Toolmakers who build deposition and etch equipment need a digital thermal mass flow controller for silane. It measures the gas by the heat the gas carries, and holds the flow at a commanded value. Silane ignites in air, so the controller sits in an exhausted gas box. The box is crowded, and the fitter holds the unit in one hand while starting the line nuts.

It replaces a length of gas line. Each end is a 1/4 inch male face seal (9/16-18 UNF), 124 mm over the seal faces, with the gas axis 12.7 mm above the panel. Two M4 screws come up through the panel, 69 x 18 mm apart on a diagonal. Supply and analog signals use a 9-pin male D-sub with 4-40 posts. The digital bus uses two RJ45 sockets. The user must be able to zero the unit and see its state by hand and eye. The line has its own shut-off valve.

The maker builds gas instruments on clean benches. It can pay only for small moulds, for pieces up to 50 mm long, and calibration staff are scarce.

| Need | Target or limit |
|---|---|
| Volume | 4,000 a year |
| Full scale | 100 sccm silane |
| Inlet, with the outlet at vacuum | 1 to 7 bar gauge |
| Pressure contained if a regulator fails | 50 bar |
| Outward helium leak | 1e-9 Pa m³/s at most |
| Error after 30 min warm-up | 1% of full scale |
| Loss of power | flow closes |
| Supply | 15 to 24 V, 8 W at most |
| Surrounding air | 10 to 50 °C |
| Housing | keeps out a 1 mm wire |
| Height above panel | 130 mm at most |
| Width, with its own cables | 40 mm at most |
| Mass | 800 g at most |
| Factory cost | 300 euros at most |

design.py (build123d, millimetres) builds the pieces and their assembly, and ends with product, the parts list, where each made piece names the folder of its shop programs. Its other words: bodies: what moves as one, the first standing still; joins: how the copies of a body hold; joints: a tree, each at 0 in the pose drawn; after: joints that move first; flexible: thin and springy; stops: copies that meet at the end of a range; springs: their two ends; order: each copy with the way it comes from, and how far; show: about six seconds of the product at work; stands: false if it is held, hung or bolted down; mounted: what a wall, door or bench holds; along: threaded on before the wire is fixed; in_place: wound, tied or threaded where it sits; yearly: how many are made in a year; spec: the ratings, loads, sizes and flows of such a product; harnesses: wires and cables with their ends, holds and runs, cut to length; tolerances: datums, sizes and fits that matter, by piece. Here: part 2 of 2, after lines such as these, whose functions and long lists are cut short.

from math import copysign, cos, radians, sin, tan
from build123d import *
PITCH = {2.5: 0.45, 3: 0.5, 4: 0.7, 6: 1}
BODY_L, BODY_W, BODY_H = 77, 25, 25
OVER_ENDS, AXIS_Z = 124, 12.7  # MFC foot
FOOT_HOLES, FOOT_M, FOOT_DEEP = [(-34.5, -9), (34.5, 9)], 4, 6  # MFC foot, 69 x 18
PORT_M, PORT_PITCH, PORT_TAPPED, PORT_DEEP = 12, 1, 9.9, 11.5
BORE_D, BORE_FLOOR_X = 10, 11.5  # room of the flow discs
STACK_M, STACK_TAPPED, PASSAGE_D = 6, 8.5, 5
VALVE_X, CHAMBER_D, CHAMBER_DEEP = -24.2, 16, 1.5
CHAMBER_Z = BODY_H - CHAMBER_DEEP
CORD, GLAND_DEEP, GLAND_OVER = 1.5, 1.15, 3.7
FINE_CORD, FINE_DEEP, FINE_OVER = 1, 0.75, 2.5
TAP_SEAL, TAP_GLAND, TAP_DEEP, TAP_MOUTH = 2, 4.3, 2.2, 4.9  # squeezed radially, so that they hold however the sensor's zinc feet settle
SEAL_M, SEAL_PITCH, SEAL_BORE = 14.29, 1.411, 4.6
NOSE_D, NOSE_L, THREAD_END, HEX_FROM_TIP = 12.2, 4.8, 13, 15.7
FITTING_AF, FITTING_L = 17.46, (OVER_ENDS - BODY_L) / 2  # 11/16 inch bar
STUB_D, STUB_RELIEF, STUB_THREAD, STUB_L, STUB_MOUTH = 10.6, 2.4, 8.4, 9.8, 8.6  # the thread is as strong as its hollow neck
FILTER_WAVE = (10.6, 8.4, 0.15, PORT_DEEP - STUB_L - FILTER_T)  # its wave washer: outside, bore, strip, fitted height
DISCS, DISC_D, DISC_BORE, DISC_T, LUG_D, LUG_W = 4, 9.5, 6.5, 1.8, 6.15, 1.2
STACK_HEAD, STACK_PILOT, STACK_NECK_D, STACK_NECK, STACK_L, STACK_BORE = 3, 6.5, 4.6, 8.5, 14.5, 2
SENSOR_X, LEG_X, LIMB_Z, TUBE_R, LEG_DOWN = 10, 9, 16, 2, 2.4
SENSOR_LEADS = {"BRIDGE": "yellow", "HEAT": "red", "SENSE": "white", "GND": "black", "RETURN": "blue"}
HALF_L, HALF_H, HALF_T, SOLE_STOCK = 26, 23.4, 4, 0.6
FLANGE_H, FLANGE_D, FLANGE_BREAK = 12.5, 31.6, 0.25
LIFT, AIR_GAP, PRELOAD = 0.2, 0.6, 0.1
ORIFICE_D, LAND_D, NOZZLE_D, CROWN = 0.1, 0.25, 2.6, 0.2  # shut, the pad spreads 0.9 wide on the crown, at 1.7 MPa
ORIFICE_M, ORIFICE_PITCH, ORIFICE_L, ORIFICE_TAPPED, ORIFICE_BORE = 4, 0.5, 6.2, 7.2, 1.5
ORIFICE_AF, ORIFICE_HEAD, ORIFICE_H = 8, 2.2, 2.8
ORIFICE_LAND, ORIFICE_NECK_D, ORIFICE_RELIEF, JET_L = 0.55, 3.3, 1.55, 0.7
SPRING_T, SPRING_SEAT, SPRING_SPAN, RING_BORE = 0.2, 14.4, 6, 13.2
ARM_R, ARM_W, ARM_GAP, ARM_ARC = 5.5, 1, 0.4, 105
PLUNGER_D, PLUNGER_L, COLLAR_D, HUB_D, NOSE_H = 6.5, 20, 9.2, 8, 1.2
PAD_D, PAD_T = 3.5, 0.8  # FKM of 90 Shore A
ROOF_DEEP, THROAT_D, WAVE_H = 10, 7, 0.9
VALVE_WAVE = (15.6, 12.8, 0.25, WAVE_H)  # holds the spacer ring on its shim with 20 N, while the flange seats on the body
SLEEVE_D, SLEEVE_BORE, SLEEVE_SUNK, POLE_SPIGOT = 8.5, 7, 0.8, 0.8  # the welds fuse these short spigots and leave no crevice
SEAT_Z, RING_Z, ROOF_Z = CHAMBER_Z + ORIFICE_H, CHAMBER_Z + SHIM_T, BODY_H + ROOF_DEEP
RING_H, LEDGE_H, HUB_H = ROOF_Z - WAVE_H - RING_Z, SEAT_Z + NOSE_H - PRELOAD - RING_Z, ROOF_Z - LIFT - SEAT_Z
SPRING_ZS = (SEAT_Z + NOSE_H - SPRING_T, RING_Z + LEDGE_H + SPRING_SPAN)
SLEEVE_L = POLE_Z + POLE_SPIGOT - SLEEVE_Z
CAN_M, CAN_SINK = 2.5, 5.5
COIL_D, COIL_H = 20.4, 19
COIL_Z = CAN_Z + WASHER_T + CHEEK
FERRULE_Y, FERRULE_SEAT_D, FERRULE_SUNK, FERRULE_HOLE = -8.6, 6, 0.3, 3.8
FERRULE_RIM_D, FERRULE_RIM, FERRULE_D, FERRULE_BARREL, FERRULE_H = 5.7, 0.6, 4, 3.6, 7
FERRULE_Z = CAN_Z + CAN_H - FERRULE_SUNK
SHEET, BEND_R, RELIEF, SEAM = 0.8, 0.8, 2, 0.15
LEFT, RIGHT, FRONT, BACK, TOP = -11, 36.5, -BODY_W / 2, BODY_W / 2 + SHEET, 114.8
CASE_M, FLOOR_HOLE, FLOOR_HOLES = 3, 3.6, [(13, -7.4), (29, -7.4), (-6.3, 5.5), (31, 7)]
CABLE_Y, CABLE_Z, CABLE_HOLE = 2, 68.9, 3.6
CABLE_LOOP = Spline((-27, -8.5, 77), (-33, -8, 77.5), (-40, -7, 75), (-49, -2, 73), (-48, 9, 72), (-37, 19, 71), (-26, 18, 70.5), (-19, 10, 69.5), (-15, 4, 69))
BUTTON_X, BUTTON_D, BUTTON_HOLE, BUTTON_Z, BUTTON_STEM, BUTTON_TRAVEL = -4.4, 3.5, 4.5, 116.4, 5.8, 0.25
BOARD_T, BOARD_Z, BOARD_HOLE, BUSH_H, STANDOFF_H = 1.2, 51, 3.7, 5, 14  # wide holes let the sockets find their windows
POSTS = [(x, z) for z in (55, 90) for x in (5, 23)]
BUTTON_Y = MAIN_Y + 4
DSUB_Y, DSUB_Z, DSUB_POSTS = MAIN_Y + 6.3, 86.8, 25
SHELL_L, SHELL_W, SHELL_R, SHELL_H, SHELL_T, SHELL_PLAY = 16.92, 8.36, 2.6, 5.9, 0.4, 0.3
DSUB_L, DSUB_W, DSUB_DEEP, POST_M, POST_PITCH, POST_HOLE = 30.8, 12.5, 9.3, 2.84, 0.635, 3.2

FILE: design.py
def copies(name, last, first=1):
    return [f"{name}-{i}" for i in range(first, last + 1)]


def put(names, way=None, travel=30):
    return {"put": [names] if isinstance(names, str) else names, **({"from": way, "travel": travel} if way else {})}


def thread(male, d, pitch, z0, z1):
    return {"male": male, "d": d, "pitch": pitch, "from": [0, 0, z0], "to": [0, 0, z1]}


def round_valve(r, angle, z):
    return [VALVE_X + r * cos(radians(angle)), r * sin(radians(angle)), z]


def unit(name, material, finish, grams, *threads):
    return {"bought": name, "material": material, "finish": finish, "grams": grams, "threads": list(threads)}


UP, DOWN, INLET, OUTLET, REAR, FORE = [0, 0, 1], [0, 0, -1], [1, 0, 0], [-1, 0, 0], [0, 1, 0], [0, -1, 0]
WETTED, MAGNETIC, STRIP, SOFT_IRON = "stainless steel 316L", "stainless steel 430", "stainless spring steel 301", "free-cutting steel 11SMnPb30"
MADE = {  # piece: material, finish
    **{name: (WETTED, "stainless steel") for name in
       ("Body", "Flow disc", "Stack screw", "Capillary", "End disc", "Orifice", "Spacer ring", "Shim", "Flange", "Sleeve")},
    "Fitting": (WETTED, "polished stainless steel"),
    "Sensor winding": ("copper winding", "copper"), "Valve coil": ("copper winding", "copper"), "Heater": ("nichrome", "stainless steel"),
    "Sensor half": ("zinc", "zinc"), "Flat spring": (STRIP, "stainless steel"), "Seat pad": ("rubber FKM", "black rubber"),
    "Plunger": (MAGNETIC, "stainless steel"), "Pole": (MAGNETIC, "stainless steel"),
    "Can": (SOFT_IRON, "nickel"), "Flux washer": (SOFT_IRON, "nickel"), "Ferrule": ("brass C260", "nickel"),
    "Bobbin": ("PBT-GF30", "black plastic"), "Insulating foil": ("polyester film", "white plastic"),
    "Chassis": ("stainless steel 304", "stainless steel"), "Cover": ("stainless steel 304", "stainless steel"),
    **{name: ("FR4", "green plastic") for name in ("Sensor board", "Main board", "Bus board")}}
MORE = {
    "Flat spring": {"flexible": True}, "Heater": {"flexible": True}, "Ferrule": {"set": True},
    "Fitting": {"threads": [thread(True, PORT_M, PORT_PITCH, -STUB_RELIEF, -STUB_THREAD),
                            thread(True, SEAL_M, SEAL_PITCH, FITTING_L - NOSE_L, FITTING_L - THREAD_END)]},
    "Stack screw": {"threads": [thread(True, STACK_M, PITCH[STACK_M], -STACK_NECK, -STACK_L)]},
    "Orifice": {"threads": [thread(True, ORIFICE_M, ORIFICE_PITCH, -ORIFICE_RELIEF, -ORIFICE_L)]},
    "Body": {"threads": [{"male": False, "d": d, "pitch": pitch, "from": start, "to": end} for d, pitch, start, end in [
        *[(PORT_M, PORT_PITCH, [s * BODY_L / 2, 0, AXIS_Z], [s * (BODY_L / 2 - PORT_TAPPED), 0, AXIS_Z]) for s in (1, -1)],
        *[(FOOT_M, PITCH[FOOT_M], [x, y, 0], [x, y, FOOT_DEEP]) for x, y in FOOT_HOLES],
        (STACK_M, PITCH[STACK_M], [BORE_FLOOR_X, 0, AXIS_Z], [BORE_FLOOR_X - STACK_TAPPED, 0, AXIS_Z]),
        (ORIFICE_M, ORIFICE_PITCH, [VALVE_X, 0, CHAMBER_Z], [VALVE_X, 0, CHAMBER_Z - ORIFICE_TAPPED])]]}}
DSUB = "D-sub 9 male connector, right-angle, for boards, with 4-40 inserts"
SWITCH = "tactile switch 6 x 6, right-angle, 8.35 actuator, 3.2 N"
WINDINGS = [*copies("Sensor winding", 2), "Heater-1"]
SPRINGS = copies("Flat spring", 2)
DSUB_PARTS = ["D-sub shell-1", "D-sub insulator-1", *copies("D-sub pin", 9)]
GAS_PATH = ["Body-1", *copies("Fitting", 2), "Turbulence filter-1", *copies("Flow disc", DISCS), "Stack screw-1", "Capillary-1",
            *copies("End disc", 2), "Orifice-1", "Spacer ring-1", "Shim-1", *SPRINGS, "Plunger-1", "Seat pad-1", "Flange-1", "Sleeve-1", "Pole-1",
            "Filter wave washer-1", "Valve wave washer-1", *copies("Fitting O-ring", 2), *copies("Sensor O-ring", 2), "Orifice O-ring-1", "Flange O-ring-1"]

product = {
    "name": "Digital thermal gas mass flow controller",
    "yearly": 4000,
    "pieces": {
        **{name: {"folder": name.lower().replace(" ", "_"), "material": material, "finish": finish, **MORE.get(name, {})}
           for name, (material, finish) in MADE.items()},
        **{f"{name} O-ring": {"bought": f"ORING {bore}x{cord}", "material": "rubber FKM"} for name, bore, cord in (
            ("Fitting", PORT_M, CORD), ("Flange", CHAMBER_D, CORD), ("Sensor", TAP_SEAL, CORD), ("Orifice", ORIFICE_M, FINE_CORD))},
        **{f"{name} screw": {"bought": size, "material": "stainless steel 304", "finish": "stainless steel"} for name, size in (
            ("Sensor", "ISO4762 M2.5x8"), ("Flange", "ISO4762 M3x12"), ("Housing", "ISO7380 M3x6"))},
        "Can screw": unit("countersunk screw ISO 7046 M2.5 x 8, cross recess, A2-70", "stainless steel 304", "stainless steel", 0.35,
                          thread(True, CAN_M, PITCH[CAN_M], -1.5, -8)),
        **{f"{name} wave washer": {**unit(f"wave spring washer {d} x {bore} x {strip}, stainless", STRIP, "stainless steel", grams), "flexible": True}
           for name, (d, bore, strip, _), grams in (("Filter", FILTER_WAVE, 0.04), ("Valve", VALVE_WAVE, 0.12))},
        "Cable bush": unit("flanged nylon insulating bush 2.7 x 3.55 x 2", "PA6", "black plastic", 0.02),
        "Turbulence filter": unit("sintered wire mesh disc 10.8 x 1, 316L", WETTED, "stainless steel", 0.4),
        "Weld bush": unit("weld standoff M3 x 5, tapped through, stainless", "stainless steel 304", "stainless steel", 0.7,
                          thread(False, CASE_M, PITCH[CASE_M], BUSH_H, 0)),
        "Clinch nut": unit("self-clinching nut M3 for 0.8 stainless sheet", "stainless steel 17-4PH", "stainless steel", 0.3,
                           thread(False, CASE_M, PITCH[CASE_M], 1.5, -0.75)),
        "Standoff": unit("male-female hexagon standoff M3 x 14 + 5, brass", "brass", "brass", 3,
                         thread(True, CASE_M, PITCH[CASE_M], 0, -5), thread(False, CASE_M, PITCH[CASE_M], STANDOFF_H, STANDOFF_H - 6)),
        "D-sub post": unit("D-sub screw lock 4-40 UNC, 5 + 5", "brass", "nickel", 0.8,
                           thread(True, POST_M, POST_PITCH, 0, -5), thread(False, POST_M, POST_PITCH, 5, 0.8)),
        "D-sub shell": unit(DSUB, "steel", "nickel", 2),
        "D-sub insulator": unit(DSUB, "PBT-GF30", "black plastic", 4, *[
            {"male": False, "d": POST_M, "pitch": POST_PITCH, "from": [x, 0, -SHELL_T], "to": [x, 0, -6]} for x in (-DSUB_POSTS / 2, DSUB_POSTS / 2)]),
        "D-sub pin": unit(DSUB, "brass", "gold", 0.06),
        "RJ45 jack": unit("RJ45 jack with 10/100 magnetics, screened, low profile, right-angle", "PBT-GF30", "black plastic", 4),
        "Switch body": unit(SWITCH, "PA6", "black plastic", 0.4),
        "Switch button": unit(SWITCH, "acetal (POM)", "#f6f1e2 plastic", 0.1),
        "Light pipe": unit("press-fit light pipe 2.8 x 2.5, ribbed, domed", "PC", "clear", 0.03),
        "Stacking header": unit("stacking pin header 2x5, 2 mm pitch, 13 high", "PBT-GF30", "black plastic", 0.8),
        "Header socket": unit("board-to-board socket 2x5, 2 mm pitch", "PBT-GF30", "black plastic", 0.3),
    },
    "bodies": {"frame": ["Body-1"], "plunger": ["Plunger-1", "Seat pad-1"], "button": ["Switch button-1"]},
    "joins": [
        *[[winding, "Capillary-1", "glue"] for winding in WINDINGS],  # polyimide varnish
        *[[disc, "Capillary-1", "solder"] for disc in copies("End disc", 2)],  # gold-nickel braze at the tip, by induction under argon, in a jig
        *[[part, "Sensor half-1", "glue"] for part in (*copies("End disc", 2), "Sensor board-1")],  # epoxy; the discs flush with the sole
        ["Capillary-1", "Sensor half-1", "glue"],  # both bends, in soft silicone that conducts heat
        *[[winding, "Sensor board-1", "solder"] for winding in WINDINGS],  # the nichrome ends are tinned first, with acid flux
        ["Seat pad-1", "Plunger-1", "overmould"],
        # laser spots, in a fixture that holds the plunger within 0.02 of the ring's axis
        *[[spring, part, "weld"] for spring in SPRINGS for part in ("Spacer ring-1", "Plunger-1")],
        ["Sleeve-1", "Flange-1", "weld"], ["Pole-1", "Sleeve-1", "weld"],  # by laser on a mandrel, through the whole wall, gas-tight all round
        ["Cable bush-1", "Chassis-1", "glue"], ["Insulating foil-1", "Cover-1", "glue"],
        ["Valve coil-1", "Bobbin-1", "glue"],  # varnish
        ["Bobbin-1", "Flux washer-1", "glue"], ["Flux washer-1", "Can-1", "glue"],  # the epoxy that pots the coil is not drawn
        ["Ferrule-1", "Can-1", "press"],
        *[[bush, "Chassis-1", "weld"] for bush in copies("Weld bush", 4)],  # by capacitor discharge, with no mark outside
        *[[nut, "Chassis-1", "press"] for nut in copies("Clinch nut", 2)],  # clinched: the sheet flows into an undercut
        *[[pipe, "Cover-1", "press"] for pipe in copies("Light pipe", 3)],  # they hold by crush ribs, which are not drawn
        # these are soldered by their tails, which are not drawn, but for the jacks'
        *[[part, "Main board-1", "solder"] for part in ("D-sub insulator-1", "Switch body-1", "Stacking header-1")],
        *[[part, "Bus board-1", "solder"] for part in (*copies("RJ45 jack", 2), "Header socket-1")],
    ],
    "joints": [
        {"name": "valve", "type": "slide", "on": "frame", "moves": "plunger", "at": [VALVE_X, 0, SEAT_Z], "axis": UP, "range": [0, LIFT]},
        {"name": "zero", "type": "slide", "on": "frame", "moves": "button", "at": [BUTTON_X, BUTTON_Y, BUTTON_Z], "axis": DOWN, "range": [0, BUTTON_TRAVEL]},
    ],
    "stops": [{"joint": "valve", "at": 0, "between": ["Seat pad-1", "Orifice-1"]},
              {"joint": "valve", "at": LIFT, "between": ["Plunger-1", "Flange-1"]},
              {"joint": "zero", "at": BUTTON_TRAVEL, "between": ["Switch button-1", "Switch body-1"]}],
    "springs": [{"copy": spring, "from": ["frame", round_valve(RING_BORE / 2 + 0.3, ARM_ARC + 6, z + SPRING_T / 2)],  # the two roots of an arm
                 "to": ["plunger", round_valve(HUB_D / 2 + 0.3, 9, z + SPRING_T / 2)]} for spring, z in zip(SPRINGS, SPRING_ZS)],
    "order": [
        # the tube is spun for winding while it is still straight, and bent afterwards
        {"group": "tube", "steps": [put("Capillary-1"), {"put": WINDINGS, "in_place": "wound"}, put(copies("End disc", 2), DOWN, 8)]},
        {"group": "bonnet", "steps": [put("Flange-1"), put("Sleeve-1", UP), put("Pole-1", UP)]},
        {"group": "chassis", "steps": [put("Chassis-1"), put(copies("Weld bush", 4), REAR), put(copies("Clinch nut", 2), OUTLET, 4),
                                       put("Cable bush-1", INLET, 4)]},
        {"group": "sensor", "steps": [
            put("Sensor half-1"), put("Sensor board-1", REAR), put("@tube", REAR), put("Sensor half-2", REAR),
            put(copies("Sensor screw", 2), FORE), put(copies("Sensor screw", 4, 3), REAR)]},
        {"group": "stack", "steps": [put("Stack screw-1"), *[put(disc, OUTLET) for disc in copies("Flow disc", DISCS)[::-1]]]},
        {"group": "armature", "steps": [put("Plunger-1"), put("Seat pad-1", DOWN), put("Spacer ring-1", UP), put(SPRINGS[0], DOWN), put(SPRINGS[1], UP)]},
        {"group": "spool", "steps": [put("Bobbin-1"), {"put": ["Valve coil-1"], "in_place": "wound"}, put("Flux washer-1", DOWN)]},
        {"group": "solenoid", "steps": [put("Can-1"), put("Ferrule-1", UP), put("@spool", DOWN)]},
        {"group": "main", "steps": [put("Main board-1"), put(DSUB_PARTS, REAR), put(["Switch body-1", "Switch button-1"], REAR), put("Stacking header-1", REAR)]},
        {"group": "bus", "steps": [put("Bus board-1"), put([*copies("RJ45 jack", 2), "Header socket-1"], FORE)]},
        {"group": "lid", "steps": [put("Cover-1"), put(copies("Light pipe", 3), UP), put("Insulating foil-1", DOWN, 90)]},
        put("Body-1"),
        *[put(name, INLET, 45) for name in ("@stack", "Turbulence filter-1", "Filter wave washer-1", "Fitting O-ring-1", "Fitting-1")],
        put("Fitting O-ring-2", OUTLET), put("Fitting-2", OUTLET),
        put(copies("Sensor O-ring", 2), UP), put("@sensor", UP), put(copies("Sensor screw", 6, 5), UP),
        *[put(name, UP, 40) for name in ("Orifice O-ring-1", "Orifice-1", "Shim-1", "@armature", "Flange O-ring-1", "Valve wave washer-1",
                                         "@bonnet", copies("Flange screw", 4), "@solenoid", "Can screw-1")],
        put("@chassis", UP, 60),
        put(copies("Housing screw", 4), UP, 100),
        {"put": ["@main"], "path": [[0, 0.2, 0], [6, 0, 0], [0, 2, 0], [0, 0, 70]]},
        put(copies("D-sub post", 2), OUTLET, 7), put(copies("Standoff", 4), REAR),
        put("@bus", REAR), put(copies("Housing screw", 8, 5), REAR),
        put("@lid", UP, 95), put(copies("Housing screw", 10, 9), INLET),
    ],
    "harnesses": [
        {"name": "Valve cable", "after": "Standoff-4",  # its cores are taped down on the winding and varnished in with it, so no pull reaches the fine wire
         "ends": {"coil": {"on": "Valve coil-1", "by": "solder", "at": [VALVE_X, FERRULE_Y, COIL_Z + COIL_H], "out": UP, "row": INLET, "pitch": 1.1,
                           "after": "Valve coil-1"},
                  "driver": {"board": "Main board-1", "ref": "J3", "fitted_in_place": True}},
         "holds": {"crimp": {"by": "Ferrule-1", "at": [VALVE_X, FERRULE_Y, FERRULE_Z + FERRULE_BARREL], "along": UP},
                   "wall": {"by": "Cable bush-1", "at": [LEFT + SHEET / 2, CABLE_Y, CABLE_Z], "along": INLET},  # it guides, the tie takes the pull
                   "tie": {"tie": "Standoff-1", "at": [POSTS[0][0], 3, POSTS[0][1] + 4.2], "along": FORE}},
         "runs": [{"via": ["coil", 8, "crimp", 97, *[list(CABLE_LOOP @ (i / 24)) for i in range(25)], "wall"], "cover": "sleeve", "dressed": True},
                  {"via": ["wall", 24, "tie", 21, "driver"], "cover": "sleeve"}],
         "wires": [["+24V", "driver.1", "coil.1", "AWG24 PTFE black", 0.43], ["VALVE", "driver.2", "coil.2", "AWG24 PTFE black", 0.43]]},
        {"name": "Sensor leads", "after": "@main",
         "ends": {"sensor": {"board": "Sensor board-1", "ref": "J1", "out": REAR, "after": "@sensor"}, "bridge": {"board": "Main board-1", "ref": "J4"}},
         "holds": {"dab": {"by": "glue", "on": "Sensor half-2", "at": [SENSOR_X - 0.5, HALF_T + 1, BODY_H + 20], "along": UP, "after": "@sensor"}},
         "runs": [["sensor", 13, "dab", 22, "bridge"]],
         "wires": [[net, f"bridge.{pin}", f"sensor.{pin}", "AWG30 PTFE " + colour, 0.05 if net in ("HEAT", "GND") else 0.001]
                   for pin, (net, colour) in enumerate(SENSOR_LEADS.items(), 1)]},
    ],
    "show": [{"light": True, "seconds": 1}, {"move": {"zero": BUTTON_TRAVEL}, "seconds": 0.6}, {"move": {"zero": 0}, "seconds": 0.6},
             {"move": {"valve": LIFT}, "seconds": 1.5}, {"move": {"valve": LIFT / 4}, "seconds": 1.3}, {"move": {"valve": 0}, "seconds": 1}],
    # the faces that set the lift and the air gap: piece, a point on its datum, and points on those faces
    "tolerances": {name: {"datums": [datum], "features": [{"at": face, "place": 0.02} for face in faces]} for name, datum, *faces in [
        ("Orifice", [ORIFICE_AF / 2 - 0.5, 0, 0], [(ORIFICE_D + LAND_D) / 4, 0, ORIFICE_H]),
        ("Plunger", [PAD_D / 2 + 1, 0, 0], [HUB_D / 2 - 0.2, 0, HUB_H], [0, 0, PLUNGER_L]),
        ("Flange", [BODY_W / 2 - 1, 0, 0], [THROAT_D / 2 + 2, 0, ROOF_DEEP], [THROAT_D / 2 + 0.3, 0, FLANGE_H - SLEEVE_SUNK]),
        ("Sleeve", [SLEEVE_BORE / 2 + 0.3, 0, 0], [SLEEVE_BORE / 2 + 0.3, 0, SLEEVE_L]),
        ("Pole", [SLEEVE_D / 2 - 0.3, 0, POLE_SPIGOT], [0, 0, 0])]},
    "stands": False,
    "mounted": ["Body-1"],
    "spec": {
        "size": [OVER_ENDS, None, BUTTON_Z], "grams": 700, "volts": 24, "watts": 6, "ip": 40, "bar": 64, "range_c": [-10, 70], "celsius": [-10, 70],
        "hot": {"Heater-1": 160}, "wetted": GAS_PATH, "meets": ["SiH4", "N2"],
        "mates": [["Fitting-1", "face seal 1/4 male", [OVER_ENDS / 2, 0, AXIS_Z], INLET],
                  ["Fitting-2", "face seal 1/4 male", [-OVER_ENDS / 2, 0, AXIS_Z], OUTLET], ["Body-1", "MFC foot"]],
        "loads": [{"in": "Body-1", "bar": 64}, {"in": "Sleeve-1", "bar": 64}],
        "flows": [{"of": "silane gas", "bar": 64, "in": [OVER_ENDS / 2 - 3, 0, AXIS_Z], "out": [3 - OVER_ENDS / 2, 0, AXIS_Z],
                   "open": {"valve": LIFT}, "shut": {"valve": 0}, "bore": ORIFICE_D}],
    },
}
